We buy for regional rescue and survey services under a framework tender. Their crews need a foldable hexacopter frame, supplied bare, that travels by car and takes motors, electronics and batteries tendered separately.

1. Volume is 300 frames a year. The maker will be a light-engineering firm with sheet, bar and tube work, machining, printing, moulding and casting suppliers, coating and hand assembly.
2. Six motor axes lie on a 960 mm circle. Neighbouring 17-inch propellers keep at least 40 mm between tips.
3. Arms fold and lock by hand, with no tools or loose parts. A locked arm has no play that can be felt at the motor.
4. Folded, with motors up to 45 mm across and 30 mm tall but no propellers, it fits a box 650 x 550 mm and 550 mm high inside.
5. The bare frame weighs at most 2 kg. Take-off mass is up to 7 kg.
6. It carries 4 kg below the hub: 2 kg of battery and 2 kg of payload. The battery, up to 175 x 80 x 65 mm, is changed without tools. At least 230 mm stays free between the carrier and the ground.
7. A locked arm withstands, for a moment, 41 N up or 50 N down at the motor.
8. It withstands a level landing at 7 kg and 3 g, 210 N in all.
9. Motors fix by M3 holes on 19 to 32 mm circles. The autopilot, up to 85 x 60 x 30 mm, has M3 holes on a 45 mm square and is covered from above. The power board has M3 holes on a 30.5 mm square.
10. Three 3.5 mm leads from each motor run inside the frame and stay connected during folding. Speed controllers in the hub need air.
11. Crews open the electronics bay and replace a broken arm tube with hand keys. Spares fit any frame.
12. Use is outdoors, in damp and grit.

---

**Where the arms go when folded**

With the motors on a 480 mm radius, neighbouring axes are 480 mm apart. A 17-inch propeller is 432 mm across, so about 48 mm is left between tips. The difficulty is the box, not the flight layout.

Plug-in arms would pack smallest, but they are loose parts and break eighteen motor connections each time. Arms that swing sideways stay attached. But with hinges 187 mm from the centre, neighbouring hinges are also 187 mm apart, while each arm reaches about 327 mm past its hinge. The folded arms would overlap and need different heights. I fold them downward. The free height under the carrier already calls for long legs, which put the pivots 424 mm above the floor, so the folded arms hang clear by about 97 mm.

The four diagonal arms fold 90 degrees. The two side arms stop at 84, where the motor mount comes to lie on the leg. With the largest motors, the folded frame measures about 571 x 460 mm and 489 mm high.

**Holding 12 N m without play**

Thrust of 41 N acts 294 mm from the pivot: 41 x 0.294 = 12 N m. The 50 N push gives 14.7 N m the other way. I give these two loads separate paths.

Upward, the sleeve's flange stops on the noses of the fork. They are relieved lower down, so contact is about 10 mm above the pivot, and the pivot pin carries 12 / 0.010 = 1,200 N. Each side takes 600 N over a 5.3 mm lever between the middles of cheek and ear. On a 4.47 mm pin that is 3,200 / 8.8 = 364 MPa, about half the yield of 42CrMo4 at 30 HRC. Flight loads do not pass through the latch.

Downward, a spring-loaded cross pin holds a ledge on each of the sleeve's two ears, 11.5 mm inboard of the pivot. It carries 14.7 / 0.0115 = 1,280 N, and the pivot pin 50 N more: 1,330 N, or about 400 MPa. A round pin in a hole would be simpler, but 0.1 mm of clearance there becomes 0.1 x 294 / 11.5 = 2.6 mm at the motor. So the pin has two flats that close at 6 degrees and wedge between slot and ledge. A wedge this slim holds itself with friction above tan 3 degrees, or 0.05, on both faces. Pressure on the ledges is 1,280 / (2 x 4.1 x 2.2) = 71 MPa.

A plain wedge would creep deeper whenever thrust flexed the hinge, and then jam. The pin therefore slides on an M2.5 screw whose head ends its travel. The fitter sets the head where the play just disappears, and resets it after wear. That setting also lets a spare sleeve fit any fork. Ramps under the ears push the pin back as the arm is lifted, so locking needs only the lift. Two red knobs draw the pin back 7 mm for folding.

**Leads through a hinge**

Three 3.5 mm leads make a bundle about 7.5 mm across. It runs down the tube, through a window in the sleeve's flange, under the pivot between ears 11 mm apart, and through a 10 mm hole in the fork's web. It stays below the latch, and lifting the arm draws out its slack. The edges it bends over are countersunk.

**Hub, tubes and stock**

Two 2 mm plates stand 35 mm apart, spaced by the six forks. An arm's 14.7 N m reaches them as 14.7 / 0.035 = 420 N in the plane of each plate. A single plate would take it all in bending. A moulded shell would need a large tool for 300 a year. Six vented walls stand in slots between the plates, cut 0.2 mm short so that they never space them.

The arm tube is 25 x 23 mm. At the sleeve's mouth the downward push gives 50 x 250 = 12.5 N m, or 29 MPa. A 20 x 18 mm tube has half the second moment of area.

Rotor torque acts about the motor's axis, not the tube's, but with clamp friction alone a knock could turn a tube or a mount, and a tilted rotor can bring 7 kg down on people. So two M2.5 screws lock each arm, one through a boss on the sleeve and one through the mount's inboard upper clamp, each into a hole in the top of the tube. A 50 N knock on top of a 30 mm motor, 47.5 mm above the tube's axis, gives 2.4 N m. Each screw then takes 2.4 / 0.012 = 200 N, or 80 MPa on the tube's 1 mm wall, which carbon-epoxy bears. The play in the two holes allows about 1 degree, and the clamps hold that still.

The parts list carries phenolic laminate for sheet and tube. For flying frames I name 3K carbon-epoxy sheet and roll-wrapped tube in the same sizes. Stiffness is why: under 20 N of thrust a phenolic arm tube, at about 7 GPa, bends 2.7 mm at the motor, and a carbon one, at about 60 GPa, 0.3 mm.

Plates are routed, which leaves hole patterns free to change between tenders. Forks and sleeves are milled in 7075. Their slots and ledges need machined faces, so a casting would still go on the mill. Clamps, sockets and tees are 6061, also milled. Pins, knobs, rods and feet are turned. Aluminium is anodised, and the steel pins are brass-plated.

**Legs that do not tear the floor out**

Two fixed T legs splay 18 degrees to a 466 mm track. Each takes 105 N, 128 mm outboard of its socket: 13.5 N m, which a 2 mm plate alone would take in bending. The socket's flange therefore has a tongue that shares the two rear screws of the side arm's fork, and the fork passes the moment to both plates. The tube sees 105 x 119 = 12.5 N m at the socket's mouth, 29 MPa.

The battery tray hangs 140 mm below the hub on four rods. It has two foam pads, 89 mm between the rods' feet, and twelve spare M3 holes from which the payload can hang. Nothing else would hold the battery in flight, so two hook-and-loop straps, 20 mm wide, are glued under the tray and rise through its slots. Each is 400 mm long. The largest battery takes 306 mm of that, and 94 mm overlaps. At 3 g the battery pulls 60 N, or 15 N on each overlap.

**Assembly and service**

Each arm is built on the bench: latch into fork, sleeve and pivot, tube, then motor mount. The lock screws go in before the clamps are tightened. Sockets, posts and rods go on the lower plate, then the arms, walls and upper plate. The hatch drops into the upper plate's opening, and four M3 x 50 screws pass through deck, spacers and hatch into posts. The tray and the legs go on last. The four deck screws open the bay. The autopilot sits on the hatch under the deck, with 37 mm of height. To change an arm tube, the crew opens the bay, unplugs the motor's leads, takes out the two lock screws and loosens two pinch screws and the motor mount's clamp screws.

**Check against the brief**

- Motor circle and tips: met, 960 mm. The rotors lean inward 3 degrees, so a propeller 30 mm above its plate keeps about 47 mm.
- Folding by hand: met in layout. Freeing a latch under the arm's weight takes an estimated 25 to 47 N, to be tested.
- No play: to be tested. It depends on the fitter setting six screws well, and these act only up and down. Sideways, the washers leave 0.2 mm between the cheeks, which must be shimmed out if it can be felt.
- Box: met, 571 x 460 x 489 mm.
- Mass: 1.97 kg is an estimate, to be weighed. About 680 cm³ of carbon at 1.55 g/cm³ is 1.05 kg, and metal, foam and straps add about 0.92 kg, which leaves only about 30 g under 2 kg. Carbon at 1.6 g/cm³ would use that up, and the forks or leg sockets would have to lose metal.
- Take-off mass: not shown. Frame and load make 1.97 + 4 = 5.97 kg, which leaves 1.03 kg for motors, propellers, electronics and cables. The buyer must be asked for their masses.
- Carrier: battery space is met, and the straps open by hand. The ground is 263 mm below the tray's screw heads, also met. The 1.5 mm tray under 4 kg is to be tested.
- Arm loads: to be tested on a complete arm. By the sums above, the pivot pin, latch ledges and tube hold.
- Landing: to be tested. A skid bends at 45 N x 133 mm / 166 mm³ = 36 MPa beside its tee. That is little for carbon but near the lasting strength of phenolic, so the parts list must name carbon before release. Touching down on the skids' ends is worse.
- Motor, autopilot and power-board holes: met. The motor slots take circles of 18 to 33 mm, the hatch has the 45 mm square and the lower plate the 30.5 mm one.
- Leads and air: the leads' path is met. Their wear in folding, also against the lock screws' ends, which stand 1 mm into the tube, and the controllers' cooling are to be tested. The lock screws should first change to M2.5 x 4, which end flush with the bore.
- Hand-key service: met. That spares fit any frame, with the latch screw reset, is to be tested on the first batch.
- Damp and grit: to be tested, since the hinge is open. Most screws and all locknuts are blackened steel, which rusts outdoors, and faster against carbon. They must change to stainless steel.

One trade-off remains. A plain length of tube can't serve as a spare arm, since it needs both lock holes, drilled in one line. And a lock screw left out after a tube change leaves that joint to clamp friction alone. That hazard stays open: the screws must be made captive, or the clamps shown to hold 2.4 N m by themselves. Until then, both heads must be checked by eye before flight.

design.py (build123d, millimetres) builds the pieces and their assembly, and ends with product, the parts list, where each made piece names the folder of its shop programs. Its other words: bodies: what moves as one, the first standing still; joins: how the copies of a body hold; joints: a tree, each at 0 in the pose drawn; after: joints that move first; holds_by: the pair that keeps a setting, or hand, or load; stops: copies that meet at the end of a range; springs: their two ends; order: each copy with the way it comes from, and how far; show: about six seconds of the product at work; carries: the load of its use; yearly: how many are made in a year; spec: the ratings, loads, sizes and flows of such a product; tools: tool points with their payload. Part 1 of 2:

FILE: design.py
"""Folding carbon hexacopter frame, 960 mm wheelbase: a bare kit with six latched arms and two T legs."""

import math

from build123d import *


CARBON_SHEET = "3K carbon-epoxy sheet, plies at 0, 90 and 45 degrees"
CARBON_TUBE = "3K roll-wrapped carbon-epoxy tube"
LAMINATE = "phenolic laminate"
PLATE_T = 2
THIN_T = 1.5
TUBE_D = 25  # standard 25 x 23 carbon tube, ground to h9
SKID_D = 16  # standard 16 x 14 carbon tube, ground to h9
TUBE_WALL = 1
SEAT_PLAY = 0.05  # in a tube seat before it is clamped
SEAT_D = TUBE_D + SEAT_PLAY
COLLAR_D = 28
SLIT_W = 1.2
SAW_D = 40  # the slitting saw leaves its arc at the end of a slit
LEAD_IN = 0.3
M2, M25, M3 = 2, 2.5, 3
M2_CLEAR, M25_CLEAR, M3_CLEAR = 2.2, 2.7, 3.2
M3_DEEP = 8  # blind threads

# Hub
ARMS = 6
ARM_ANGLES = [30 + k * 360 // ARMS for k in range(ARMS)]
WALL_ANGLES = [k * 360 // ARMS for k in range(ARMS)]
HUB_APOTHEM = 147
HUB_GAP = 35
LOBE_END, LOBE_W, LOBE_R, LOBE_ROOT_R = 174.5, 40, 5, 2
WALL_AT, WALL_L = 143, 110
TAB_PITCH, TAB_W, TAB_PLAY, TAB_RELIEF_D = 86, 9, 0.2, 2
WALL_H = HUB_GAP - TAB_PLAY  # the forks, not the walls, space the plates
WALL_VENT_L, WALL_VENT_W, WALL_VENT_PITCH, WALL_VENT_SHIFT, VENTS = 28, 3, 9.5, -4, 4
TURNED_WALLS = (120, 300)
NOSE_VENT_X, NOSE_VENT_L, NOSE_VENT_W, NOSE_VENT_PITCH = 111, 81, 3, 8
SIDE_SLOT_Y, SIDE_SLOT_L, SIDE_SLOT_W, SIDE_SLOT_PITCH = 71.5, 42, 4.5, 9.5
PORT_PITCH, PORT_L, PORT_W, PORT_R = (86, 150), 23, 16, 1.2
TIE_HOLE_D, TIE_HOLE_PITCH, NOSE_HOLE = 2.5, (24, 180), (127.5, -15)
OVAL_L, TAIL_OVAL_W, TAIL_OVAL_X, TAIL_OVAL_PITCH = 38, 17, -103.5, 66
MASTS = [(60, 125), (180, 130), (300, 125)]  # bearing and distance from the centre
ARROW_L, ARROW_HEAD_L, ARROW_HEAD_W, ARROW_SHAFT_W, ARROW_R = 14, 8, 10, 3, 0.8
HUB_ARROW_X, DECK_ARROW_X = 130, 59
CROSS_HOLE_D, CROSS_FROM, CROSS_TO = 9, 9, 16.5  # motor face: M3 hole circles of 19 to 32
BOARD_PITCHES = (45, 30.5)  # standard autopilot and distribution board squares
FLOOR_VENT_L, FLOOR_VENT_W, FLOOR_VENT_PITCH, FLOOR_VENT_AT = 56, 7, 12, 112  # at nose and tail; the plate is whole round the legs

# Deck and hatch
DECK_CORNER_PITCH, DECK_CORNER_R = (152, 96), 8
DECK_SIDE_R, DECK_END_R = 520, 280
HATCH_SEAM = 1.5
HATCH_OVAL_PITCH, HATCH_OVAL_W = 124, 19
HATCH_SLOT_Y, HATCH_SLOT_L, HATCH_SLOT_W, HATCH_SLOT_PITCH = 37.5, 63, 4, 7.5
POST_PITCH = (140, 79)
DECK_POST_D, DECK_POST_L = 5, 37
HUB_POST_FLATS, HUB_POST_THREAD = 5.5, 10  # a standard M3 hexagon standoff carries the hatch

# Battery tray
TRAY_L, TRAY_W, TRAY_CORNER = 196, 112, 10
TRAY_DROP = 140
ROD_PITCH, ROD_D = (157, 96), 5
FOOT_D, FOOT_H, FOOT_FLOOR = 7, 7, 1
ROD_L = TRAY_DROP - 2 * FOOT_FLOOR
STRAP_PITCH, STRAP_L, STRAP_W, STRAP_ROWS = 73, 37, 4, (80, 96)
MID_STRAP_PITCH, MID_STRAP_L, STRAP_NOTCH = 67, 31, 1
TRAY_HOLE_PITCHES = [(135, 96), (164, 80), (164, 52)]
PAD_L, PAD_W, PAD_T, PAD_PITCH = 160, 30, 3, 44
BELT_W, BELT_T, BELT_UP = 20, 1.5, 71  # battery strap, 400 long: drawn open, and only as high as the largest battery
BELT_SPAN = STRAP_ROWS[0] + 0.5  # between its two ends, which rise through the inner slots

# Hinge fork: x outward and z up from the pivot
PIVOT_R, PIVOT_UP = 187, 14
DIHEDRAL = 3
FOLD = 90
SIDE_FOLD = 84  # a side arm's mount comes to lie on the leg
FORK_W, CHEEK_T = 30, 5
FORK_GAP = FORK_W - 2 * CHEEK_T
FORK_TOP, FORK_BOTTOM, FORK_BACK = HUB_GAP - PIVOT_UP, -PIVOT_UP, -50.5
FORK_SCREW_X, FORK_SCREW_Y = (-47, -17.5), (FORK_W - CHEEK_T) / 2
UPPER_POST_X, LOWER_POST_X = -14.5, -13.5
STOP_AT = 6  # from the pivot to the sleeve's flange, and to both stop faces of a cheek
NOSE_TOP, NOSE_DIP, NOSE_STEP_X = 15, 14, (-4.5, -1.5)
NOSE_R, NOSE_TIP_R, NECK_R, THROAT_R = 7, 2, 6, 3.2
STOP_RELIEF, STOP_RAMP_Z = 0.3, (6.5, 8.5)  # the flange bears only above this ramp, 10 over the pivot
FLARE_X, FLARE_ANGLE = 4.5, 20  # leads the ears in between the cheeks
CHEEK_EDGE = 0.4
SCALLOP_X, SCALLOP_Z, SCALLOP_R = (-41, -21), 13.5, 6
WINDOW = (-34, -21, -10.5, -0.5)  # x from, x to, z from, z to
WINDOW_TOE_X, WINDOW_TOE_Z, WINDOW_R = -15.5, -4.5, 1.8
CHEEK_HOLE_D, CHEEK_HOLES = 2.5, [(-31.5, 6.5), (-8, 0), (0, 8.5)]
RIB_X, RIB_T, RIB_Z = -37, 6, (2, 11)  # a bridge that seats the spring and holds the stop screw
NUT_GROOVE_W = 5.1  # keeps the stop nut from turning
WEB_T, WELL_R, SPRING_NOTCH_W, SPRING_NOTCH_Z = 3, 3.2, 6.2, 3.5
SLOT_DEEP = CHEEK_T + WELL_R + 0.1  # the slot also clears the web's corners
WINDOW_DEEP = CHEEK_T + 0.8  # the window ends where the web's front corners still make a wall
LEAD_HOLE_D, LEAD_HOLE_Z = 10, -4  # in the web: holds three 3.5 motor leads under the latch and between the ears
BACK_LUG_T = 9
PIN_HOLE_D = 4.5
PIVOT_D, PIVOT_HEAD_D, PIVOT_HEAD_T = 4.47, 5.5, 1
PIVOT_NECK_D, PIVOT_NECK_L = 4.53, 3  # knurled and pressed into its cheek, so that the pin stands still for its screw
PIVOT_SINK_D, PIVOT_SINK = 5.6, 0.8
PIVOT_THREAD, PIVOT_PROUD = 4.8, 0.1  # the thread ends inside the cheek; the screw seats on the pin
PIVOT_L = FORK_W - PIVOT_SINK + PIVOT_PROUD

# Latch. The pin's upper flat bears in the slots and its lower flat on the ears' ledges. It slides on the stop screw, whose head
# ends its travel: set where the arm just has no play, it keeps the spring from driving the wedge in while thrust flexes the hinge.
LATCH_X, LATCH_Z, LATCH_D, LATCH_STROKE = -11.5, 6.5, 5, 7
LATCH_FLAT, WEDGE = 2.25, 6  # from the axis to each flat, and the angle between them, which locks itself
SWELL_D, SWELL_L = 7, 5.6  # carries the cross hole and takes the blow when the pin snaps onto the screw's head; enters the web's notch
SWELL_FLAT = 2.36  # from the axis: the swell is milled flat above and below, and so passes the slots
SPRING_SINK = 0.5
SLOT_FROM, SLOT_TO, SLOT_W = -26, -6, 4.7
WEB_X = LATCH_X - LATCH_STROKE - LATCH_D / 2  # the pin is drawn back against it
KNOB_PLAY, LATCH_STUD_L = 0.2, 5.5
RELIEF_D, RELIEF_W = 2.3, 1.5  # at the root of an M3 stud
LATCH_L = FORK_W + 2 * KNOB_PLAY
KNOB_D, KNOB_L, KNOB_RIM_D, KNOB_RIM_L, KNOB_NECK_D, KNOB_NECK_L = 8, 9, 7.5, 1.5, 6, 2
KNOB_CUP_D, KNOB_CUP_L = 5, 3
SPRING_L = LATCH_X - SWELL_D / 2 + SPRING_SINK - RIB_X
SPRING_D, SPRING_WIRE, SPRING_COILS, SPRING_FREE = 4.5, 0.6, 19, 29  # 6.5 N seated, 13.5 N drawn back

# Sleeve: x along the arm from the pivot
ARM_RISE = 2  # the tube's axis above the pivot
FLANGE_D, FLANGE_T, SLEEVE_END = 29, 2, 44
SLEEVE_FLOOR = STOP_AT + FLANGE_T
EAR_GAP, EAR_OUT, EAR_BOTTOM, EAR_TOP = 11, 19.2, -7, 11
RAMP_X, RAMP_R, EAR_TIP_X, EAR_TIP_R = -9.5, 11, -16.5, 1
LEDGE_END_X, LEDGE_R, BROW_X, BROW_R = -4.5, 3.2, -2.5, 2  # the stop screw can seat the pin on a ledge 0.3 too high or too low
WASHER_D, WASHER_BORE, WASHER_T, WASHER_SEAT_D, WASHER_SINK = 10, 5.3, 1, 9.9, 0.7  # pressed in
LEAD_WAY_L, LEAD_WAY_R = 20, 4.2  # window for the motor leads
LEAD_LIP, LEAD_LIP_D = 1, 9.6  # countersinks the edge that the leads bend over when the arm is folded
LEAD_LIP_Z = ARM_RISE - LEAD_WAY_L / 2 - LEAD_LIP + LEAD_LIP_D / 2
LUG_W, LUG_OUT, LUG_ROOT_R, LUG_TIP_R = 10, 19, 4.2, 1
LUG_RAMP_X, LUG_RAMP_R = (27, 30), 3.2
PINCH_OUT, PINCH_X, PINCH_SEAT_D = 16.2, (33, 40.5), 5
SLEEVE_SLIT_X = 24
SIGHT_X, SIGHT_L, SIGHT_W, SIGHT_PITCH = 20, 16, 3, 17
SIDE_HOLE_X, SIDE_HOLE_D = 23.5, 2.5

# Arm and motor mount
ARM_L = 315
CLAMP_L, CLAMP_T, CLAMP_H, CLAMP_GAP = 38, 6, 15, 1
MOUNT_PITCH = (51, 31)
MOUNT_H = CLAMP_H + CLAMP_GAP / 2
MOTOR_X = SLEEVE_FLOOR + ARM_L - (MOUNT_PITCH[0] + CLAMP_T) / 2  # puts the motor axes on the 960 circle
MOUNT_CORNER_PITCH, MOUNT_CORNER_R, MOUNT_WAIST_R, MOUNT_NOTCH_R = (48, 31), 8, 80, 16
LENS_X, LENS_L, LENS_W, LENS_R = -28, 28, 5.5, 1.1
LOCK_X = (20, MOTOR_X - MOUNT_PITCH[0] / 2)  # from the pivot: screws that keep the tube from turning in the sleeve, and the mount on the tube
LOCK_BOSS_D = 7  # on the sleeve, as high above the tube's axis as the upper clamp

# Landing gear
SPLAY, LEG_Y, LEG_L, SKID_L = 18, 105, 395, 440
SOCKET_D, SOCKET_L = 30, 31
SOCKET_FLOOR, SOCKET_WAY_D, SOCKET_PINCH_Z = 6, 22, (20.5, 27.5)
SOCKET_W, SOCKET_DEPTH, SOCKET_T, SOCKET_R, SOCKET_PITCH = 44, 36, 6, 4, (36, 28)  # flange
TONGUE_W, TONGUE_OUT = 33, 42  # reaches under the side arm's fork, which passes a landing's moment to both hub plates
TONGUE_SCREW_OUT = PIVOT_R + FORK_SCREW_X[0] - LEG_Y
PLINTH_D, PLINTH_OUT, PLINTH_TOP = 32, (2.5, 12.5), 15
CROSS_SLIT_OUT = 3  # a cross slit on the plinth frees the collar's outboard half, so that it closes although the flange is bolted
SLIT_END_D, SLIT_END_Z = 3, PLINTH_TOP + SLIT_W / 2  # the cross slit ends in a hole
TEE_D, TEE_TOP, TEE_FLOOR, TEE_RING_D, TEE_WAY_D = 29, 36, 14, 19, 14
TEE_SLOPE_Z, TEE_SLOPE_OUT, TEE_SLOPE_R = {-1: (3, 15), 1: (2.5, 8)}, 16, 4.2  # from the ring out past the collar: outboard, inboard
TEE_PEAK_Z, TEE_PEAK_R, TEE_PEAK_FOOT = 16.5, 3.2, (5.5, 4.5)  # the slit opens into the skid's seat; its pointed top is rounded
TEE_BOLT_Z, TEE_HEAD_AT, TEE_NUT_AT, TEE_NUT_FLAT_Z = 10.2, 9.5, 14, 14
TEE_EAR_W, TEE_EAR_H, TEE_EAR_AT, TEE_EAR_ROOT_R, TEE_EAR_SEAT_D = 7, 6, 17, 2.2, 4
FOAM_D, FOAM_L, FOAM_BORE, FOAM_EDGE = 26, 108, 15, 1.5
FOAM_RIBS, FOAM_GROOVE_W, FOAM_GROOVE_D = 6, 2.5, 23
FOAM_X = (148, -113)

# Heights above the floor
LEG_SPAN = TEE_FLOOR + LEG_L + SOCKET_FLOOR
SKID_Z = FOAM_D / 2
SKID_Y = LEG_Y + LEG_SPAN * math.sin(math.radians(SPLAY))
HUB_Z = SKID_Z + LEG_SPAN * math.cos(math.radians(SPLAY))
FLOOR_Z = HUB_Z + PLATE_T
ROOF_Z = FLOOR_Z + HUB_GAP
TOP_Z = ROOF_Z + PLATE_T
DECK_Z = TOP_Z + DECK_POST_L
TRAY_Z = HUB_Z - TRAY_DROP
PIVOT_Z = FLOOR_Z + PIVOT_UP

ON_BASE = (Align.CENTER, Align.CENTER, Align.MIN)
HANGING = (Align.CENTER, Align.CENTER, Align.MAX)


def corners(pitch):
    return [(i * pitch[0] / 2, j * pitch[1] / 2) for i in (1, -1) for j in (1, -1)]


def round_corners(sketch, radii):
    """Fillets the corners of the sketch in hand: {point: radius}."""
    for point, radius in radii.items():
        fillet(sketch.vertices().sort_by_distance(point)[0], radius)


def hollow_side(along, across, corner_r, hollow_r):
    """Centre of a hollow arc that touches two corner rounds at (+-along, across), and where it meets the one at +along."""
    centre = across + math.sqrt((corner_r + hollow_r) ** 2 - along**2)
    share = corner_r / (corner_r + hollow_r)
    return centre, (along * (1 - share), across + (centre - across) * share)


def waisted_outline(pitch, corner_r, side_r, end_r, ends=(1, -1)):
    """Four round corners, joined by hollow arcs along both sides and across the given ends."""
    x, y = pitch[0] / 2, pitch[1] / 2
    side_centre, (side_x, side_y) = hollow_side(x, y, corner_r, side_r)
    end_centre, (end_y, end_x) = hollow_side(y, x, corner_r, end_r)
    with BuildSketch() as outline:
        with BuildLine():
            for j in (1, -1):
                ThreePointArc((side_x, j * side_y), (0, j * (side_centre - side_r)), (-side_x, j * side_y))
            for i in (1, -1):
                tip_x, tip_y = (end_x, end_y) if i in ends else (x + corner_r, y)
                for j in (1, -1):
                    RadiusArc((i * side_x, j * side_y), (i * tip_x, j * tip_y), i * j * corner_r)
                if i in ends:
                    ThreePointArc((i * tip_x, tip_y), (i * (end_centre - end_r), 0), (i * tip_x, -tip_y))
                else:
                    Line((i * tip_x, tip_y), (i * tip_x, -tip_y))
        make_face()
    return outline.sketch


def deck_outline(inset=0):
    return waisted_outline(DECK_CORNER_PITCH, DECK_CORNER_R - inset, DECK_SIDE_R + inset, DECK_END_R + inset)


def cross_mount():
    with BuildSketch() as cross:
        Circle(CROSS_HOLE_D / 2)
        with PolarLocations((CROSS_FROM + CROSS_TO) / 2, 4, 45):
            SlotCenterToCenter(CROSS_TO - CROSS_FROM, M3_CLEAR)
    return cross.sketch


def arrow():
    """Shows which way the autopilot faces."""
    neck, shaft, barb = ARROW_L - ARROW_HEAD_L, ARROW_SHAFT_W / 2, ARROW_HEAD_W / 2
    with BuildSketch() as mark:
        Polygon((0, -shaft), (neck, -shaft), (neck, -barb), (ARROW_L, 0), (neck, barb), (neck, shaft), (0, shaft), align=None)
        round_corners(mark, dict.fromkeys([(0, -shaft), (neck, -barb), (ARROW_L, 0), (neck, barb), (0, shaft)], ARROW_R))
    return mark.sketch


def hub_outline():
    """What both hub plates share: six hinge lobes, the forks' screw holes and the walls' slots."""
    with BuildSketch() as hub:
        RegularPolygon(HUB_APOTHEM, ARMS, major_radius=False, rotation=ARM_ANGLES[0])
        with PolarLocations(LOBE_END, ARMS, ARM_ANGLES[0]):
            Rectangle(LOBE_W, LOBE_W, align=(Align.MAX, Align.CENTER))
        tips = [v for v in hub.vertices() if math.hypot(v.X, v.Y) > LOBE_END]
        roots = [v for v in hub.vertices() if math.hypot(v.X, v.Y) < LOBE_END]
        fillet(tips, LOBE_R)
        fillet(roots, LOBE_ROOT_R)
        with PolarLocations(PIVOT_R, ARMS, ARM_ANGLES[0]):
            with Locations(*fork_screws()):
                Circle(M3_CLEAR / 2, mode=Mode.SUBTRACT)
        with PolarLocations(WALL_AT, ARMS):
            with GridLocations(0, TAB_PITCH, 1, 2):
                SlotCenterToCenter(TAB_W, THIN_T + TAB_PLAY, rotation=90, mode=Mode.SUBTRACT)
    return hub.sketch


def fork_screws():
    return [(x, j * FORK_SCREW_Y) for x in FORK_SCREW_X for j in (1, -1)]


def socket_screws():
    return [(x, j * LEG_Y + y) for j in (1, -1) for x, y in corners(SOCKET_PITCH)]


def make_upper_plate():
    with BuildPart() as plate:
        with BuildSketch():
            add(hub_outline())
            add(deck_outline(), mode=Mode.SUBTRACT)
            with Locations((NOSE_VENT_X, 0)), GridLocations(NOSE_VENT_PITCH, 0, VENTS, 1):
                SlotOverall(NOSE_VENT_L, NOSE_VENT_W, rotation=90, mode=Mode.SUBTRACT)
            with GridLocations(0, 2 * SIDE_SLOT_Y, 1, 2), GridLocations(0, SIDE_SLOT_PITCH, 1, 3):
                SlotOverall(SIDE_SLOT_L, SIDE_SLOT_W, mode=Mode.SUBTRACT)
            with Locations(*corners(PORT_PITCH)):
                RectangleRounded(PORT_L, PORT_W, PORT_R, mode=Mode.SUBTRACT)
            with Locations(*corners(TIE_HOLE_PITCH), NOSE_HOLE):
                Circle(TIE_HOLE_D / 2, mode=Mode.SUBTRACT)
            with Locations((TAIL_OVAL_X, 0)), GridLocations(0, TAIL_OVAL_PITCH, 1, 2):
                Ellipse(TAIL_OVAL_W / 2, OVAL_L / 2, mode=Mode.SUBTRACT)
            with Locations(*[Rot(0, 0, bearing) * Pos(distance, 0) for bearing, distance in MASTS]):
                add(cross_mount(), mode=Mode.SUBTRACT)
            with Locations((HUB_ARROW_X, 0)):
                add(arrow(), mode=Mode.SUBTRACT)
        extrude(amount=PLATE_T)
    return plate.part


def make_lower_plate():
    with BuildPart() as plate:
        with BuildSketch():
            add(hub_outline())
            with Locations(*corners(POST_PITCH), *corners(ROD_PITCH), *socket_screws()):
                Circle(M3_CLEAR / 2, mode=Mode.SUBTRACT)
            # Board holes, ways for the battery lead and vents
            for pitch in BOARD_PITCHES:
                with GridLocations(pitch, pitch, 2, 2):
                    Circle(M3_CLEAR / 2, mode=Mode.SUBTRACT)
            with GridLocations(HATCH_OVAL_PITCH, 0, 2, 1):
                Ellipse(HATCH_OVAL_W / 2, OVAL_L / 2, mode=Mode.SUBTRACT)
            with PolarLocations(FLOOR_VENT_AT + FLOOR_VENT_PITCH / 2, 2), GridLocations(FLOOR_VENT_PITCH, 0, 3, 1):
                SlotOverall(FLOOR_VENT_L, FLOOR_VENT_W, rotation=90, mode=Mode.SUBTRACT)
        extrude(amount=PLATE_T)
    return plate.part


def make_hatch():
    with BuildPart() as hatch:
        with BuildSketch():
            add(deck_outline(HATCH_SEAM))
            with Locations(*corners(POST_PITCH), *corners((BOARD_PITCHES[0], BOARD_PITCHES[0]))):
                Circle(M3_CLEAR / 2, mode=Mode.SUBTRACT)
            with GridLocations(HATCH_OVAL_PITCH, 0, 2, 1):
                Ellipse(HATCH_OVAL_W / 2, OVAL_L / 2, mode=Mode.SUBTRACT)
            with GridLocations(0, 2 * HATCH_SLOT_Y, 1, 2), GridLocations(0, HATCH_SLOT_PITCH, 1, 2):
                SlotOverall(HATCH_SLOT_L, HATCH_SLOT_W, mode=Mode.SUBTRACT)
        extrude(amount=PLATE_T)
    return hatch.part


def make_deck():
    with BuildPart() as deck:
        with BuildSketch():
            add(deck_outline())
            with Locations(*corners(POST_PITCH)):
                Circle(M3_CLEAR / 2, mode=Mode.SUBTRACT)
            with Locations((DECK_ARROW_X, 0)):
                add(arrow(), mode=Mode.SUBTRACT)
        extrude(amount=PLATE_T)
    return deck.part


def make_wall():
    with BuildPart() as wall:
        with BuildSketch():
            Rectangle(WALL_L, WALL_H)
            with GridLocations(TAB_PITCH, 0, 2, 1):
                Rectangle(TAB_W, WALL_H + 2 * PLATE_T)
            # Reliefs let the shoulders seat beside the tabs
            with GridLocations(TAB_PITCH, WALL_H, 2, 2), GridLocations(TAB_W + TAB_RELIEF_D, 0, 2, 1):
                Circle(TAB_RELIEF_D / 2, mode=Mode.SUBTRACT)
            with Locations((WALL_VENT_SHIFT, 0)), GridLocations(WALL_VENT_PITCH, 0, VENTS, 1):
                SlotOverall(WALL_VENT_L, WALL_VENT_W, rotation=90, mode=Mode.SUBTRACT)
        extrude(amount=THIN_T)
    return wall.part


def make_motor_plate():
    with BuildSketch() as lens:
        with BuildLine():
            Line((LENS_X, -LENS_L / 2), (LENS_X, LENS_L / 2))
            ThreePointArc((LENS_X, LENS_L / 2), (LENS_X + LENS_W, 0), (LENS_X, -LENS_L / 2))
        make_face()
        fillet(lens.vertices(), LENS_R)
    with BuildPart() as plate:
        with BuildSketch():
            add(waisted_outline(MOUNT_CORNER_PITCH, MOUNT_CORNER_R, MOUNT_WAIST_R, MOUNT_NOTCH_R, ends=(1,)))
            add(cross_mount(), mode=Mode.SUBTRACT)
            add(lens.sketch, mode=Mode.SUBTRACT)
            with Locations(*corners(MOUNT_PITCH)):
                Circle(M3_CLEAR / 2, mode=Mode.SUBTRACT)
        extrude(amount=PLATE_T)
    return plate.part


def make_tray():
    with BuildPart() as tray:
        with BuildSketch() as outline:
            Rectangle(TRAY_L, TRAY_W)
            chamfer(outline.vertices(), TRAY_CORNER)
            with GridLocations(STRAP_PITCH, TRAY_W + STRAP_W - 2 * STRAP_NOTCH, 2, 2):
                SlotOverall(STRAP_L, STRAP_W, mode=Mode.SUBTRACT)
            for row in STRAP_ROWS:
                with GridLocations(STRAP_PITCH, row, 2, 2):
                    SlotOverall(STRAP_L, STRAP_W, mode=Mode.SUBTRACT)
            with GridLocations(MID_STRAP_PITCH, 0, 2, 1):
                SlotOverall(MID_STRAP_L, STRAP_W, mode=Mode.SUBTRACT)
            for pitch in (ROD_PITCH, *TRAY_HOLE_PITCHES):
                with Locations(*corners(pitch)):
                    Circle(M3_CLEAR / 2, mode=Mode.SUBTRACT)
        extrude(amount=THIN_T)
    return tray.part


def make_battery_pad():
    with BuildPart() as pad:
        Box(PAD_L, PAD_W, PAD_T, align=ON_BASE)
    return pad.part


def make_battery_strap():
    """Its back lies under the tray, whose underside is z = 0."""
    with BuildPart() as strap:
        with BuildSketch(Plane.YZ):
            with Locations((0, -BELT_T)):
                Rectangle(BELT_SPAN + 2 * BELT_T, BELT_UP, align=(Align.CENTER, Align.MIN))
            Rectangle(BELT_SPAN, BELT_UP, align=(Align.CENTER, Align.MIN), mode=Mode.SUBTRACT)
        extrude(amount=BELT_W / 2, both=True)
    return strap.part


def make_tube(diameter, length):
    with BuildPart() as tube:
        with BuildSketch():
            Circle(diameter / 2)
            Circle(diameter / 2 - TUBE_WALL, mode=Mode.SUBTRACT)
        extrude(amount=length)
    return tube.part


def make_arm_tube():
    """Drilled for the two lock screws on the side that faces up in the frame, which is -x here."""
    with BuildPart() as tube:
        add(make_tube(TUBE_D, ARM_L))
        with Locations(*[(0, 0, x - SLEEVE_FLOOR) for x in LOCK_X]):
            Cylinder(M25_CLEAR / 2, TUBE_D, rotation=(0, -90, 0), align=ON_BASE, mode=Mode.SUBTRACT)
    return tube.part


def make_leg_tube():
    return make_tube(TUBE_D, LEG_L)


def make_skid():
    return make_tube(SKID_D, SKID_L)


def make_skid_foam():
    """EVA foam, stretched over the skid."""
    with BuildPart() as foam:
        with BuildSketch(Plane.XZ) as half:
            with Locations((FOAM_BORE / 2, 0)):
                Rectangle((FOAM_D - FOAM_BORE) / 2, FOAM_L, align=(Align.MIN, Align.CENTER))
            chamfer(half.vertices().group_by(Axis.X)[-1], FOAM_EDGE)
            with Locations((FOAM_GROOVE_D / 2, 0)), GridLocations(0, FOAM_L / FOAM_RIBS, 1, FOAM_RIBS - 1):
                Rectangle(FOAM_D, FOAM_GROOVE_W, align=(Align.MIN, Align.CENTER), mode=Mode.SUBTRACT)
        revolve(axis=Axis.Z)
    return foam.part


def make_tray_rod():
    with BuildPart() as rod:
        Cylinder(ROD_D / 2, ROD_L, align=ON_BASE)
        chamfer(rod.edges().filter_by(GeomType.CIRCLE), LEAD_IN)
        with Locations(Pos(0, 0, ROD_L), Rot(180, 0, 0)):
            Hole(M3 / 2, M3_DEEP)
    return rod.part


def stud_on(at, length):
    """An M3 stud with its relief and lead-in, standing on the plane."""
    with BuildPart() as stud:
        with Locations(at):
            Cylinder(RELIEF_D / 2, RELIEF_W, align=ON_BASE)
        with BuildSketch(at.offset(RELIEF_W)):
            Circle(M3 / 2)
        extrude(amount=length - RELIEF_W)
        chamfer(stud.edges().filter_by(GeomType.CIRCLE).sort_by(Axis(at.origin, at.z_dir))[-1], LEAD_IN)
    return stud.part


def make_deck_post():
    """A spacer: one long screw draws deck, post and hatch down on a hub post."""
    with BuildPart() as post:
        Cylinder(DECK_POST_D / 2, DECK_POST_L, align=ON_BASE)
        Hole(M3_CLEAR / 2)
    return post.part


def make_rod_foot():
    with BuildPart() as foot:
        Cylinder(FOOT_D / 2, FOOT_H, align=ON_BASE)
        chamfer(foot.edges().filter_by(GeomType.CIRCLE).sort_by(Axis.Z)[-1], LEAD_IN)
        with Locations((0, 0, FOOT_H)):
            CounterBoreHole(M3_CLEAR / 2, (ROD_D + 2 * SEAT_PLAY) / 2, FOOT_H - FOOT_FLOOR)
    return foot.part


def cheek_outline():
    """The sleeve's flange stops on the top of the nose's front when open and on its underside when folded; both lean by the dihedral."""
    sin, cos = math.sin(math.radians(DIHEDRAL)), math.cos(math.radians(DIHEDRAL))
    front = lambda z, relief=0: ((STOP_AT - relief - z * sin) / cos, z)
    throat = (LOWER_POST_X, (LOWER_POST_X * sin - STOP_AT) / cos)
    chin = front((STOP_AT - STOP_RELIEF) * sin - STOP_AT * cos, STOP_RELIEF)
    ramp, pad, brow = front(STOP_RAMP_Z[0], STOP_RELIEF), front(STOP_RAMP_Z[1]), front(NOSE_TOP)
    crest, dip, neck = (NOSE_STEP_X[1], NOSE_TOP), (NOSE_STEP_X[0], NOSE_DIP), (UPPER_POST_X, NOSE_DIP)
    scallop = [(x, SCALLOP_Z) for x in SCALLOP_X]
    with BuildSketch() as cheek:
        Polygon((FORK_BACK, FORK_BOTTOM), (LOWER_POST_X, FORK_BOTTOM), throat, chin, ramp, pad, brow, crest, dip, neck, (UPPER_POST_X, FORK_TOP),
                (SCALLOP_X[1], FORK_TOP), scallop[1], scallop[0], (SCALLOP_X[0], FORK_TOP), (FORK_BACK, FORK_TOP), align=None)
        round_corners(cheek, {throat: THROAT_R, chin: NOSE_R, ramp: THROAT_R, pad: THROAT_R, brow: NOSE_TIP_R, crest: THROAT_R, dip: THROAT_R, neck: NECK_R,
                              **dict.fromkeys(scallop, SCALLOP_R)})
    return cheek.sketch


def cheek_window():
    x0, x1, z0, z1 = WINDOW
    with BuildSketch() as window:
        Polygon((x0, z0), (x1, z0), (x1, WINDOW_TOE_Z), (WINDOW_TOE_X, WINDOW_TOE_Z), (WINDOW_TOE_X, z1), (x0, z1), align=None)
        fillet(window.vertices(), WINDOW_R)
    return window.sketch


def latch_slot():
    with BuildSketch() as slot:
        with Locations(((SLOT_FROM + SLOT_TO) / 2, LATCH_Z + LATCH_FLAT - SLOT_W / 2)):
            SlotCenterToCenter(SLOT_TO - SLOT_FROM, SLOT_W)
    return slot.sketch


def fork_well():
    """The opening between rib and web, seen from above."""
    with BuildSketch() as well:
        with Locations((RIB_X, 0)):
            RectangleRounded(WEB_X - WEB_T - RIB_X, FORK_GAP, WELL_R, align=(Align.MIN, Align.CENTER))
    return well.sketch


def fork_mouth():
    """The opening ahead of the web, in which the ears swing, seen from above."""
    half, end = FORK_GAP / 2, STOP_AT + FLANGE_T
    wide = half + (end - FLARE_X) * math.tan(math.radians(FLARE_ANGLE))
    with BuildSketch() as mouth:
        Polygon((WEB_X, -half), (FLARE_X, -half), (end, -wide), (end, wide), (FLARE_X, half), (WEB_X, half), align=None)
        fillet(mouth.vertices().group_by(Axis.X)[0], WELL_R)
    return mouth.sketch


def make_fork():
    outside = Plane.XZ.offset(FORK_W / 2)
    with BuildPart() as fork:
        with BuildSketch(outside):
            add(cheek_outline())
            add(cheek_window(), mode=Mode.SUBTRACT)
            add(latch_slot(), mode=Mode.SUBTRACT)
        extrude(amount=-CHEEK_T)
        edges = fork.faces().sort_by(Axis.Y)[0].edges()
        chamfer([e for e in edges if e.center().X > FORK_BACK + CHEEK_EDGE and FORK_BOTTOM + CHEEK_EDGE < e.center().Z < FORK_TOP - CHEEK_EDGE], CHEEK_EDGE)
        # Half of the rib and of the web
        for x0, x1, bottom in ((RIB_X - RIB_T, RIB_X + WELL_R, RIB_Z[0]), (WEB_X - WEB_T - WELL_R, WEB_X + WELL_R, FORK_BOTTOM)):
            with BuildSketch(Plane.XY.offset(bottom)):
                with Locations((x0, 0)):
                    Rectangle(x1 - x0, FORK_GAP / 2, align=(Align.MIN, Align.MAX))
                add(fork_well(), mode=Mode.SUBTRACT)
            extrude(amount=RIB_Z[1] - bottom)
        with BuildSketch(outside):
            add(cheek_window())
        extrude(amount=-WINDOW_DEEP, mode=Mode.SUBTRACT)
        with BuildSketch(outside):
            add(latch_slot())
            with Locations((RIB_X - RIB_T, (FORK_TOP + FORK_BOTTOM) / 2)):
                Rectangle(HUB_GAP, HUB_GAP - 2 * BACK_LUG_T, align=(Align.MAX, Align.CENTER))
        extrude(amount=-SLOT_DEEP, mode=Mode.SUBTRACT)
        with Locations(outside):
            Hole(PIN_HOLE_D / 2, FORK_W / 2)
            with Locations(*CHEEK_HOLES):
                Hole(CHEEK_HOLE_D / 2, CHEEK_T)
        mirror(about=Plane.XZ)
        with BuildSketch():
            add(fork_mouth())
        extrude(amount=HUB_GAP, both=True, mode=Mode.SUBTRACT)
        with Locations(outside):
            Hole(PIVOT_SINK_D / 2, PIVOT_SINK)
        with Locations(outside.offset(-PIVOT_SINK)):
            CounterSinkHole(PIN_HOLE_D / 2, PIN_HOLE_D / 2 + LEAD_IN, CHEEK_T, 90)
        # The web passes the spring above and the motor leads below
        with Locations((WEB_X - WEB_T / 2, 0, SPRING_NOTCH_Z)):
            Box(2 * WEB_T, SPRING_NOTCH_W, HUB_GAP, align=ON_BASE, mode=Mode.SUBTRACT)
        with Locations(Plane.ZY.offset(WEB_T - WEB_X) * Pos(LEAD_HOLE_Z, 0)):
            CounterSinkHole(LEAD_HOLE_D / 2, LEAD_HOLE_D / 2 + CHEEK_EDGE, WEB_T, 90)
        # The rib is tapped for the stop screw, and grooved for its nut
        with Locations(Plane.YZ.offset(RIB_X) * Pos(0, LATCH_Z)):
            Hole(M25 / 2, RIB_T)
        with Locations((RIB_X - RIB_T, 0, LATCH_Z)):
            Box(2 * NUT_HEXAGON, NUT_GROOVE_W, HUB_GAP, mode=Mode.SUBTRACT)
        # M3 threads for the hub plates
        for x, y in fork_screws():
            with Locations((x, y, FORK_TOP)):
                Hole(M3 / 2, BACK_LUG_T if x < RIB_X else M3_DEEP)
            with Locations(Pos(x, y, FORK_BOTTOM) * Rot(180, 0, 0)):
                Hole(M3 / 2, WINDOW_TOE_Z + WINDOW_R - FORK_BOTTOM)
    return fork.part


def collar_outline(diameter):
    """A tube collar with its pinch lug toward -y."""
    with BuildSketch() as collar:
        Circle(diameter / 2)
        Rectangle(LUG_W, LUG_OUT, align=(Align.CENTER, Align.MAX))
        lug = [v for v in collar.vertices() if abs(abs(v.X) - LUG_W / 2) < 0.01]
        fillet([v for v in lug if v.Y > -diameter / 2], LUG_ROOT_R)
        fillet(collar.vertices().group_by(Axis.Y)[0], LUG_TIP_R)
    return collar.sketch


def ledge_z(x):
    """Height of the ledge in the sleeve: it lies against the latch pin's lower flat."""
    wedge, lean = math.radians(WEDGE), math.radians(WEDGE - DIHEDRAL)
    return (LATCH_Z * math.cos(wedge) - LATCH_X * math.sin(wedge) - LATCH_FLAT + x * math.sin(lean)) / math.cos(lean)


def ear_outline():
    """The latch pin lies on the ledge; the ramp under the tip pushes it aside as the arm is lifted."""
    heel, tip, root, brow = (RAMP_X, EAR_BOTTOM), (EAR_TIP_X, ledge_z(EAR_TIP_X)), (LEDGE_END_X, ledge_z(LEDGE_END_X)), (BROW_X, EAR_TOP)
    with BuildSketch() as ear:
        Polygon((STOP_AT, EAR_BOTTOM), (STOP_AT, EAR_TOP), brow, root, tip, heel, align=None)
        round_corners(ear, {heel: RAMP_R, tip: EAR_TIP_R, root: LEDGE_R, brow: BROW_R})
    return ear.sketch


def lead_way():
    with BuildSketch() as window:
        RectangleRounded(EAR_GAP, LEAD_WAY_L, LEAD_WAY_R)
    return window.sketch


def keel_cut():
    """What is cut from under the sleeve so that it folds past the lower plate."""
    keel, below = ARM_RISE - FLANGE_D / 2, ARM_RISE - LUG_OUT - 1
    with BuildSketch() as cut:
        Polygon((STOP_AT, keel), (STOP_AT, below), (LUG_RAMP_X[1], below), (LUG_RAMP_X[0], keel), align=None)
        round_corners(cut, {(LUG_RAMP_X[0], keel): LUG_RAMP_R})
    return cut.sketch


def sight_slots():
    with BuildSketch() as slots:
        with Locations((SIGHT_X, ARM_RISE)), GridLocations(0, SIGHT_PITCH, 1, 2):
            SlotOverall(SIGHT_L, SIGHT_W)
    return slots.sketch


SAW_OUT = SAW_D / 2 + TUBE_D / 2 - 2  # from a tube's axis to the path of the slitting saw's centre


def sleeve_pinches():
    return [Plane.XZ.offset(LUG_W / 2) * Pos(x, ARM_RISE - PINCH_OUT) for x in PINCH_X]


def make_sleeve():
    axis = Plane.YZ.shift_origin((0, 0, ARM_RISE))
    with BuildPart() as sleeve:
        with BuildSketch(axis.offset(SLEEVE_FLOOR)):
            add(collar_outline(COLLAR_D))
        extrude(amount=SLEEVE_END - SLEEVE_FLOOR)
        with BuildSketch(Plane.XZ):
            add(keel_cut())
        extrude(amount=FLANGE_D / 2, both=True, mode=Mode.SUBTRACT)
        with BuildSketch(axis.offset(STOP_AT)):
            Circle(FLANGE_D / 2)
            add(lead_way(), mode=Mode.SUBTRACT)
        extrude(amount=FLANGE_T)
        with Locations(Plane.YZ.offset(STOP_AT) * Pos(0, LEAD_LIP_Z)):
            Cone(LEAD_LIP_D / 2, LEAD_LIP_D / 2 - FLANGE_T, FLANGE_T, align=ON_BASE, mode=Mode.SUBTRACT)
        with Locations((LOCK_X[0], 0, ARM_RISE)):
            Cylinder(LOCK_BOSS_D / 2, MOUNT_H, align=ON_BASE)
        with Locations(axis.offset(SLEEVE_END)):
            CounterSinkHole(SEAT_D / 2, SEAT_D / 2 + LEAD_IN, SLEEVE_END - SLEEVE_FLOOR, 90)
        with Locations((LOCK_X[0], 0, ARM_RISE + MOUNT_H)):
            Hole(M25 / 2, MOUNT_H)
        # Two ears, each with a recess for its thrust washer
        for side in (1, -1):
            with BuildSketch(Plane.XZ.offset(side * EAR_GAP / 2)):
                add(ear_outline())
                Circle(PIN_HOLE_D / 2, mode=Mode.SUBTRACT)
            extrude(amount=side * (EAR_OUT - EAR_GAP) / 2)
            with Locations(Plane.XZ.offset(side * EAR_OUT / 2)):
                Cylinder(WASHER_SEAT_D / 2, 2 * WASHER_SINK, mode=Mode.SUBTRACT)
        chamfer(sleeve.edges().filter_by(GeomType.CIRCLE).filter_by(lambda e: abs(e.radius - PIN_HOLE_D / 2) < 0.01 and abs(e.center().Y) > EAR_GAP / 2 + 1), LEAD_IN)
        with BuildSketch(Plane.XZ):
            add(sight_slots())
            with Locations((SIDE_HOLE_X, ARM_RISE)):
                Circle(SIDE_HOLE_D / 2)
        extrude(amount=FLANGE_D / 2, both=True, mode=Mode.SUBTRACT)
        with BuildSketch(Plane.XZ):
            with Locations((SLEEVE_SLIT_X + SAW_D / 2, ARM_RISE - SAW_OUT)):
                SlotCenterToCenter(SAW_D, SAW_D)
        extrude(amount=SLIT_W / 2, both=True, mode=Mode.SUBTRACT)
        with Locations(*sleeve_pinches()):
            Cylinder(PINCH_SEAT_D / 2, LUG_W, align=ON_BASE, mode=Mode.SUBTRACT)
            Cylinder(M25_CLEAR / 2, LUG_W / 2, align=HANGING, mode=Mode.SUBTRACT)
            Cylinder(M25 / 2, 2 * LUG_W, align=HANGING, mode=Mode.SUBTRACT)
    return sleeve.part


def make_pivot_pin():
    with BuildPart() as pin:
        Cylinder(PIVOT_D / 2, PIVOT_L, align=ON_BASE)
        chamfer(pin.edges().filter_by(GeomType.CIRCLE).sort_by(Axis.Z)[-1], LEAD_IN)
        Cylinder(PIVOT_NECK_D / 2, PIVOT_NECK_L, align=ON_BASE)
        Cylinder(PIVOT_HEAD_D / 2, PIVOT_HEAD_T, align=HANGING)
        with Locations((0, 0, PIVOT_L)):
            Hole(M3 / 2, PIVOT_THREAD)
    return pin.part


def make_latch_pin():
    """Lies along z; x points outward and y up."""
    with BuildPart() as pin:
        Cylinder(SWELL_D / 2, SWELL_L)
        chamfer(pin.edges().filter_by(GeomType.CIRCLE), (SWELL_D - LATCH_D) / 2)
        with Locations((SPRING_SINK, 0)):
            Box(SWELL_D, 2 * SWELL_FLAT, SWELL_L, mode=Mode.INTERSECT)
        for end in (Plane.XY, Plane.YX):
            with Locations(end.offset(SWELL_L / 2)):
                Cylinder(LATCH_D / 2, (LATCH_L - SWELL_L) / 2, align=ON_BASE)
            add(stud_on(end.offset(LATCH_L / 2), LATCH_STUD_L))
        with BuildSketch():
            with Locations(Pos(0, LATCH_FLAT), Rot(0, 0, 180 + WEDGE) * Pos(0, LATCH_FLAT)):
                Rectangle(SWELL_D, SWELL_D, align=(Align.CENTER, Align.MIN))
        extrude(amount=LATCH_L / 2, both=True, mode=Mode.SUBTRACT)
        with Locations(Plane.ZY.offset(SWELL_D / 2)):
            Hole(M25_CLEAR / 2)
    return pin.part


def make_knob():
    neck_end = KNOB_RIM_L + KNOB_NECK_L
    with BuildPart() as knob:
        with BuildSketch(Plane.XZ) as half:
            Polygon((0, 0), (KNOB_RIM_D / 2, 0), (KNOB_RIM_D / 2, KNOB_RIM_L), (KNOB_NECK_D / 2, KNOB_RIM_L), (KNOB_NECK_D / 2, neck_end),
                    (KNOB_D / 2, neck_end), (KNOB_D / 2, KNOB_L), (0, KNOB_L), align=None)
            chamfer(half.vertices().sort_by_distance((KNOB_D / 2, KNOB_L))[0], LEAD_IN)
        revolve(axis=Axis.Z)
        with Locations((0, 0, KNOB_L)):
            CounterBoreHole(M3 / 2, KNOB_CUP_D / 2, KNOB_CUP_L)
    return knob.part


def make_latch_spring():
    with BuildPart() as spring:
        with BuildSketch():
            Circle(SPRING_D / 2)
            Circle(SPRING_D / 2 - SPRING_WIRE, mode=Mode.SUBTRACT)
        extrude(amount=SPRING_L)
    return spring.part


def make_half_clamp(hole):
    """The tube lies along x through the origin."""
    with BuildPart() as clamp:
        with Locations((0, 0, CLAMP_GAP / 2)):
            Box(CLAMP_T, CLAMP_L, CLAMP_H, align=ON_BASE)
        Cylinder(TUBE_D / 2, CLAMP_T, rotation=(0, 90, 0), mode=Mode.SUBTRACT)
        with Locations((0, 0, MOUNT_H)), GridLocations(0, MOUNT_PITCH[1], 1, 2):
            Hole(hole / 2)
    return clamp.part


def make_upper_clamp():
    """Tapped for the lock screw, which only the inboard one of each mount takes."""
    with BuildPart() as clamp:
        add(make_half_clamp(M3_CLEAR))
        with Locations((0, 0, MOUNT_H)):
            Hole(M25 / 2)
    return clamp.part

def make_lower_clamp():
    """Tapped through: the clamp screws enter from above, the lower motor plate's screws from below."""
    return make_half_clamp(M3)


LEG_AXIS = Plane.XY.rotated((SPLAY, 0, 0))  # in the socket, whose flange lies on z = 0; outboard is -y


def socket_pinches():
    return [LEG_AXIS.location * (Plane.YZ.offset(LUG_W / 2) * Pos(-PINCH_OUT, z)) for z in SOCKET_PINCH_Z]


def tongue_screws():
    return [(i * FORK_SCREW_Y, -TONGUE_SCREW_OUT) for i in (1, -1)]


def socket_flange():
    x, y = SOCKET_W / 2, SOCKET_DEPTH / 2
    with BuildSketch() as flange:
        Polygon((x, y), (-x, y), (-x, -y), (-TONGUE_W / 2, -TONGUE_OUT), (TONGUE_W / 2, -TONGUE_OUT), (x, -y), align=None)
        fillet(flange.vertices(), SOCKET_R)
    return flange.sketch


def socket_plinth():
    with BuildSketch() as plinth:
        with Locations((0, -sum(PLINTH_OUT) / 2)):
            SlotCenterToCenter(PLINTH_OUT[1] - PLINTH_OUT[0], PLINTH_D, rotation=90)
    return plinth.sketch


def make_leg_socket():
    with BuildPart() as socket:
        with BuildSketch():
            add(socket_plinth())
        extrude(amount=SOCKET_L)
        split(bisect_by=LEG_AXIS.offset(PLINTH_TOP), keep=Keep.BOTTOM)
        with BuildSketch(LEG_AXIS.offset(PLINTH_TOP)):
            add(collar_outline(SOCKET_D))
        extrude(amount=SOCKET_L - PLINTH_TOP)
        with BuildSketch():
            add(socket_flange())
            with Locations(*corners(SOCKET_PITCH)):
                Circle(M3 / 2, mode=Mode.SUBTRACT)
            with Locations(*tongue_screws()):
                Circle(M3_CLEAR / 2, mode=Mode.SUBTRACT)
        extrude(amount=SOCKET_T)
        with Locations(LEG_AXIS.offset(SOCKET_L)):
            CounterSinkHole(SEAT_D / 2, SEAT_D / 2 + LEAD_IN, SOCKET_L - SOCKET_FLOOR, 90)
            Hole(SOCKET_WAY_D / 2)
        with Locations(LEG_AXIS.offset(PLINTH_TOP) * Pos(0, -CROSS_SLIT_OUT)):
            for across, high in ((PLINTH_D, SLIT_W), (SLIT_W, SOCKET_L)):
                Box(across, LUG_OUT, high, align=(Align.CENTER, Align.MAX, Align.MIN), mode=Mode.SUBTRACT)
        with Locations(LEG_AXIS.location * (Plane.YZ * Pos(-CROSS_SLIT_OUT, SLIT_END_Z))):
            Cylinder(SLIT_END_D / 2, SOCKET_W, mode=Mode.SUBTRACT)
        with Locations(*socket_pinches()):
            Cylinder(PINCH_SEAT_D / 2, LUG_W, align=ON_BASE, mode=Mode.SUBTRACT)
            Cylinder(M25_CLEAR / 2, LUG_W / 2, align=HANGING, mode=Mode.SUBTRACT)
            Cylinder(M25 / 2, 2 * LUG_W, align=HANGING, mode=Mode.SUBTRACT)
    return socket.part


def tee_side():
    """The tee seen along the skid: a ring, and a slope on each side out to the collar, which is whole round the leg's seat."""
    ring = TEE_RING_D / 2
    with BuildSketch() as side:
        with BuildLine():
            ThreePointArc((-ring, 0), (0, -ring), (ring, 0))
            for j, (low, high) in TEE_SLOPE_Z.items():
                FilletPolyline((j * ring, 0), (j * ring, low), (j * TEE_SLOPE_OUT, high), radius=TEE_SLOPE_R)
                Polyline((j * TEE_SLOPE_OUT, high), (j * TEE_SLOPE_OUT, TEE_TOP), (0, TEE_TOP))
        make_face()
    return side.sketch


def tee_peak():
    foot, low = TEE_PEAK_FOOT
    with BuildSketch() as peak:
        Polygon((0, -low), (foot, low), (0, TEE_PEAK_Z), (-foot, low), align=None)
        fillet(peak.vertices(), TEE_PEAK_R)
    return peak.sketch


def tee_mouth():
    """The tee's top with its ear toward +x."""
    with BuildSketch() as mouth:
        Circle(TEE_D / 2)
        Rectangle(TEE_EAR_AT + TEE_EAR_H / 2, TEE_EAR_W, align=(Align.MIN, Align.CENTER))
        fillet([v for v in mouth.vertices() if 0 < v.X < TEE_D / 2], TEE_EAR_ROOT_R)
    return mouth.sketch


TEE_EAR_Z = TEE_TOP - TEE_EAR_H / 2


def make_tee():
    """The skid lies along x through the origin, the leg along z."""
    with BuildPart() as tee:
        with Locations((0, 0, TEE_TOP)):
            Cylinder(TEE_D / 2, TEE_TOP + TEE_RING_D, align=HANGING)
        with BuildSketch(Plane.YZ):
            add(tee_side())
            Circle((SKID_D + SEAT_PLAY) / 2, mode=Mode.SUBTRACT)
            add(tee_peak(), mode=Mode.SUBTRACT)
        extrude(amount=TEE_D, both=True, mode=Mode.INTERSECT)
        with BuildSketch(Plane.XY.offset(TEE_TOP)):
            add(tee_mouth())
        extrude(amount=-TEE_EAR_H)
        fillet(tee.faces().sort_by(Axis.X)[-1].edges().filter_by(Axis.Y), TEE_EAR_ROOT_R)
        with Locations((0, 0, TEE_TOP)):
            CounterSinkHole(SEAT_D / 2, SEAT_D / 2 + LEAD_IN, TEE_TOP - TEE_FLOOR, 90)
            Hole(TEE_WAY_D / 2, TEE_TOP)
        Box(2 * TEE_D, SLIT_W, TEE_TOP, align=ON_BASE, mode=Mode.SUBTRACT)
        with Locations(Plane.XZ.offset(TEE_D / 2) * Pos(0, TEE_BOLT_Z)):
            CounterBoreHole(M25_CLEAR / 2, PINCH_SEAT_D / 2, TEE_D / 2 - TEE_HEAD_AT)
        with Locations((0, TEE_NUT_AT, TEE_NUT_FLAT_Z)):
            Box(TEE_D, TEE_D, TEE_TOP, align=(Align.CENTER, Align.MIN, Align.MAX), mode=Mode.SUBTRACT)
        with Locations(Plane.XZ.offset(TEE_EAR_W / 2) * Pos(TEE_EAR_AT, TEE_EAR_Z)):
            Cylinder(TEE_EAR_SEAT_D / 2, TEE_EAR_W, align=ON_BASE, mode=Mode.SUBTRACT)
            Hole(M2_CLEAR / 2, TEE_EAR_W / 2)
            Hole(M2 / 2)
    return tee.part


# Standard parts
SCREW_HEADS = {M2: (3.8, 1.5), M25: (4.5, 2), M3: (5.5, 2.5)}  # ISO 4762: head diameter and key
NUT_FLATS, NUT_HEXAGON, NUT_H, NUT_COLLAR_D = 5, 2, 2.75, 4.7  # ISO 10511 M2.5
BUTTON_D, BUTTON_H, BUTTON_RIM, BUTTON_TOP_D, BUTTON_KEY = 5.7, 1.65, 0.25, 2.6, 2  # ISO 7380 M3
PAN_D, PAN_H, PAN_CROSS = 5.6, 2.4, (3, 0.7, 1.4)  # ISO 7045 M3


def make_cap_screw(thread, length):
    head, key = SCREW_HEADS[thread]
    with BuildPart() as screw:
        Cylinder(head / 2, thread, align=ON_BASE)
        chamfer(screw.edges().sort_by(Axis.Z)[-1], thread / 10)
        Cylinder(thread / 2, length, align=HANGING)
        with BuildSketch(Plane.XY.offset(thread)):
            RegularPolygon(key / 2, 6, major_radius=False)
        extrude(amount=-0.55 * thread, mode=Mode.SUBTRACT)
    return screw.part


def make_button_screw(length):
    with BuildPart() as screw:
        with BuildSketch(Plane.XZ):
            with BuildLine():
                Polyline((BUTTON_TOP_D / 2, BUTTON_H), (0, BUTTON_H), (0, -length), (M3 / 2, -length), (M3 / 2, 0), (BUTTON_D / 2, 0), (BUTTON_D / 2, BUTTON_RIM))
                RadiusArc((BUTTON_D / 2, BUTTON_RIM), (BUTTON_TOP_D / 2, BUTTON_H), -M3)
            make_face()
        revolve(axis=Axis.Z)
        with BuildSketch(Plane.XY.offset(BUTTON_H)):
            RegularPolygon(BUTTON_KEY / 2, 6, major_radius=False)
        extrude(amount=-BUTTON_KEY / 2, mode=Mode.SUBTRACT)
    return screw.part


def make_pan_screw(length):
    span, blade, deep = PAN_CROSS
    with BuildPart() as screw:
        Cylinder(PAN_D / 2, PAN_H, align=ON_BASE)
        fillet(screw.edges().sort_by(Axis.Z)[-1], PAN_H / 2)
        Cylinder(M3 / 2, length, align=HANGING)
        with BuildSketch(Plane.XY.offset(PAN_H)):
            Rectangle(span, blade)
            Rectangle(blade, span)
        extrude(amount=-deep, mode=Mode.SUBTRACT)
    return screw.part


def make_hub_post():
    with BuildPart() as post:
        with BuildSketch():
            RegularPolygon(HUB_POST_FLATS / 2, 6, major_radius=False)
        extrude(amount=HUB_GAP)
        with Locations(Pos(0, 0, HUB_GAP), Rot(180, 0, 0)):
            Hole(M3 / 2, HUB_POST_THREAD)
    return post.part


def make_locknut():
    with BuildPart() as nut:
        with BuildSketch():
            RegularPolygon(NUT_FLATS / 2, 6, major_radius=False)
        extrude(amount=NUT_HEXAGON)
        Cylinder(NUT_COLLAR_D / 2, NUT_H, align=ON_BASE)
        chamfer(nut.edges().sort_by(Axis.Z)[-1], LEAD_IN)
        Hole(M25 / 2)
    return nut.part


def make_thrust_washer():
    with BuildPart() as washer:
        Cylinder(WASHER_D / 2, WASHER_T, align=ON_BASE)
        Hole(WASHER_BORE / 2)
    return washer.part


# Places
FLIP = Rot(180, 0, 0)
OUTWARD = Rot(0, 90, 0)
INWARD = Rot(0, -90, 0)
ACROSS = {1: Rot(-90, 0, 0), -1: Rot(90, 0, 0)}  # z turned to +y or -y
HINGES = [Rot(0, 0, angle) * Pos(PIVOT_R, 0, PIVOT_Z) for angle in ARM_ANGLES]
LATCHES = [hinge * Pos(LATCH_X, 0, LATCH_Z) for hinge in HINGES]
SLEEVES = [hinge * Rot(0, -DIHEDRAL, 0) for hinge in HINGES]
MOUNTS = [sleeve * Pos(MOTOR_X, 0, ARM_RISE) for sleeve in SLEEVES]
WALLS = [Rot(0, 0, angle) * Pos(WALL_AT, 0, FLOOR_Z + WALL_H / 2) * Rot(0, 0, -90 if angle in TURNED_WALLS else 90) * Rot(90, 0, 0) * Pos(0, 0, -THIN_T / 2)
         for angle in WALL_ANGLES]
TEES = [Rot(0, 0, turn) * Pos(0, -SKID_Y, SKID_Z) * Rot(-SPLAY, 0, 0) for turn in (0, 180)]
SOCKETS = [tee * Pos(0, 0, LEG_SPAN) * Rot(0, 180, 0) * Rot(-SPLAY, 0, 0) for tee in TEES]
LEG_UNDER = {ARM_ANGLES.index(270): 0, ARM_ANGLES.index(90): 1}  # side arm: its leg
FLOOR_SCREWS = [(k, x, y) for k in range(ARMS) for x, y in fork_screws() if k not in LEG_UNDER or x > RIB_X]  # the other four pass through the sockets' tongues

if __name__ == "__main__":
    wall, fork, sleeve, pivot_pin, washer = make_wall(), make_fork(), make_sleeve(), make_pivot_pin(), make_thrust_washer()
    latch_pin, knob, spring = make_latch_pin(), make_knob(), make_latch_spring()
    arm_tube, upper_clamp, lower_clamp, motor_plate = make_arm_tube(), make_upper_clamp(), make_lower_clamp(), make_motor_plate()
    hub_post, deck_post, rod, foot, pad = make_hub_post(), make_deck_post(), make_tray_rod(), make_rod_foot(), make_battery_pad()
    socket, leg, tee, skid, foam = make_leg_socket(), make_leg_tube(), make_tee(), make_skid(), make_skid_foam()
    screw, pinch_screw, tee_bolt, ear_screw = make_cap_screw(M3, 8), make_cap_screw(M25, 10), make_cap_screw(M25, 30), make_cap_screw(M2, 8)
    deck_screw, stop_screw, pivot_screw, locknut = make_cap_screw(M3, 50), make_cap_screw(M25, 40), make_pan_screw(4), make_locknut()
    clamp_screw, plate_screw, tongue_screw = make_button_screw(25), make_button_screw(8), make_button_screw(14)
    lock_screw, strap = make_cap_screw(M25, 5), make_battery_strap()
    assembly = Compound(children=[
        Pos(0, 0, HUB_Z) * make_lower_plate(),  # Lower plate-1
        Pos(0, 0, ROOF_Z) * make_upper_plate(),  # Upper plate-1
        Pos(0, 0, ROOF_Z) * make_hatch(),  # Hatch-1
        Pos(0, 0, DECK_Z) * make_deck(),  # Deck-1
        Pos(0, 0, TRAY_Z - THIN_T) * make_tray(),  # Tray-1
        *[place * wall for place in WALLS],  # Wall
        *[Pos(x, y, FLOOR_Z) * hub_post for x, y in corners(POST_PITCH)],  # Hub post
        *[Pos(x, y, TOP_Z) * deck_post for x, y in corners(POST_PITCH)],  # Deck post
        *[Pos(x, y, HUB_Z) * FLIP * screw for x, y in corners(POST_PITCH)],  # Post screw
        *[Pos(x, y, DECK_Z + PLATE_T) * deck_screw for x, y in corners(POST_PITCH)],  # Deck screw
        *[Pos(x, y, TRAY_Z + FOOT_FLOOR) * rod for x, y in corners(ROD_PITCH)],  # Tray rod
        *[Pos(x, y, HUB_Z) * FLIP * foot for x, y in corners(ROD_PITCH)],  # Rod foot
        *[Pos(x, y, TRAY_Z) * foot for x, y in corners(ROD_PITCH)],  # Rod foot
        *[Pos(x, y, FLOOR_Z) * screw for x, y in corners(ROD_PITCH)],  # Rod screw
        *[Pos(x, y, TRAY_Z - THIN_T) * FLIP * screw for x, y in corners(ROD_PITCH)],  # Rod screw
        *[Pos(0, j * PAD_PITCH / 2, TRAY_Z) * pad for j in (1, -1)],  # Battery pad
        *[Pos(i * STRAP_PITCH / 2, 0, TRAY_Z - THIN_T) * strap for i in (1, -1)],  # Battery strap
        *[hinge * fork for hinge in HINGES],  # Fork
        *[HINGES[k] * Pos(x, y, FORK_BOTTOM - PLATE_T) * FLIP * plate_screw for k, x, y in FLOOR_SCREWS],  # Floor screw
        *[hinge * Pos(x, y, FORK_TOP + PLATE_T) * screw for hinge in HINGES for x, y in fork_screws()],  # Fork screw
        *[hinge * Pos(0, PIVOT_SINK - FORK_W / 2, 0) * ACROSS[1] * pivot_pin for hinge in HINGES],  # Pivot pin
        *[hinge * Pos(0, FORK_W / 2 + PIVOT_PROUD, 0) * ACROSS[1] * pivot_screw for hinge in HINGES],  # Pivot screw
        *[hinge * Pos(RIB_X, 0, LATCH_Z) * OUTWARD * spring for hinge in HINGES],  # Latch spring
        *[latch * ACROSS[-1] * latch_pin for latch in LATCHES],  # Latch pin
        *[latch * Pos(SWELL_D / 2, 0, 0) * OUTWARD * stop_screw for latch in LATCHES],  # Stop screw
        *[hinge * Pos(RIB_X - RIB_T + NUT_HEXAGON, 0, LATCH_Z) * INWARD * locknut for hinge in HINGES],  # Stop nut
        *[latch * ACROSS[j] * Pos(0, 0, LATCH_L / 2) * knob for latch in LATCHES for j in (1, -1)],  # Knob
        *[place * sleeve for place in SLEEVES],  # Sleeve
        *[place * ACROSS[j] * Pos(0, 0, EAR_OUT / 2 - WASHER_SINK) * washer for place in SLEEVES for j in (1, -1)],  # Thrust washer
        *[place * seat * pinch_screw for place in SLEEVES for seat in sleeve_pinches()],  # Pinch screw
        *[place * Pos(SLEEVE_FLOOR, 0, ARM_RISE) * OUTWARD * arm_tube for place in SLEEVES],  # Arm tube
        *[place * Pos(x, 0, ARM_RISE + MOUNT_H) * lock_screw for place in SLEEVES for x in LOCK_X],  # Lock screw
        *[mount * Pos(i * MOUNT_PITCH[0] / 2, 0, 0) * upper_clamp for mount in MOUNTS for i in (1, -1)],  # Upper clamp
        *[mount * Pos(i * MOUNT_PITCH[0] / 2, 0, 0) * FLIP * lower_clamp for mount in MOUNTS for i in (1, -1)],  # Lower clamp
        *[mount * Rot(turn, 0, 0) * Pos(0, 0, MOUNT_H) * motor_plate for mount in MOUNTS for turn in (0, 180)],  # Motor plate
        *[mount * Pos(x, y, MOUNT_H + PLATE_T) * clamp_screw for mount in MOUNTS for x, y in corners(MOUNT_PITCH)],  # Clamp screw
        *[mount * Pos(x, y, -MOUNT_H - PLATE_T) * FLIP * plate_screw for mount in MOUNTS for x, y in corners(MOUNT_PITCH)],  # Plate screw
        *[place * socket for place in SOCKETS],  # Leg socket
        *[Pos(x, y, FLOOR_Z) * screw for x, y in socket_screws()],  # Socket screw
        *[place * Pos(x, y, SOCKET_T) * tongue_screw for place in SOCKETS for x, y in tongue_screws()],  # Tongue screw
        *[place * seat * pinch_screw for place in SOCKETS for seat in socket_pinches()],  # Pinch screw
        *[place * Pos(0, 0, TEE_FLOOR) * leg for place in TEES],  # Leg tube
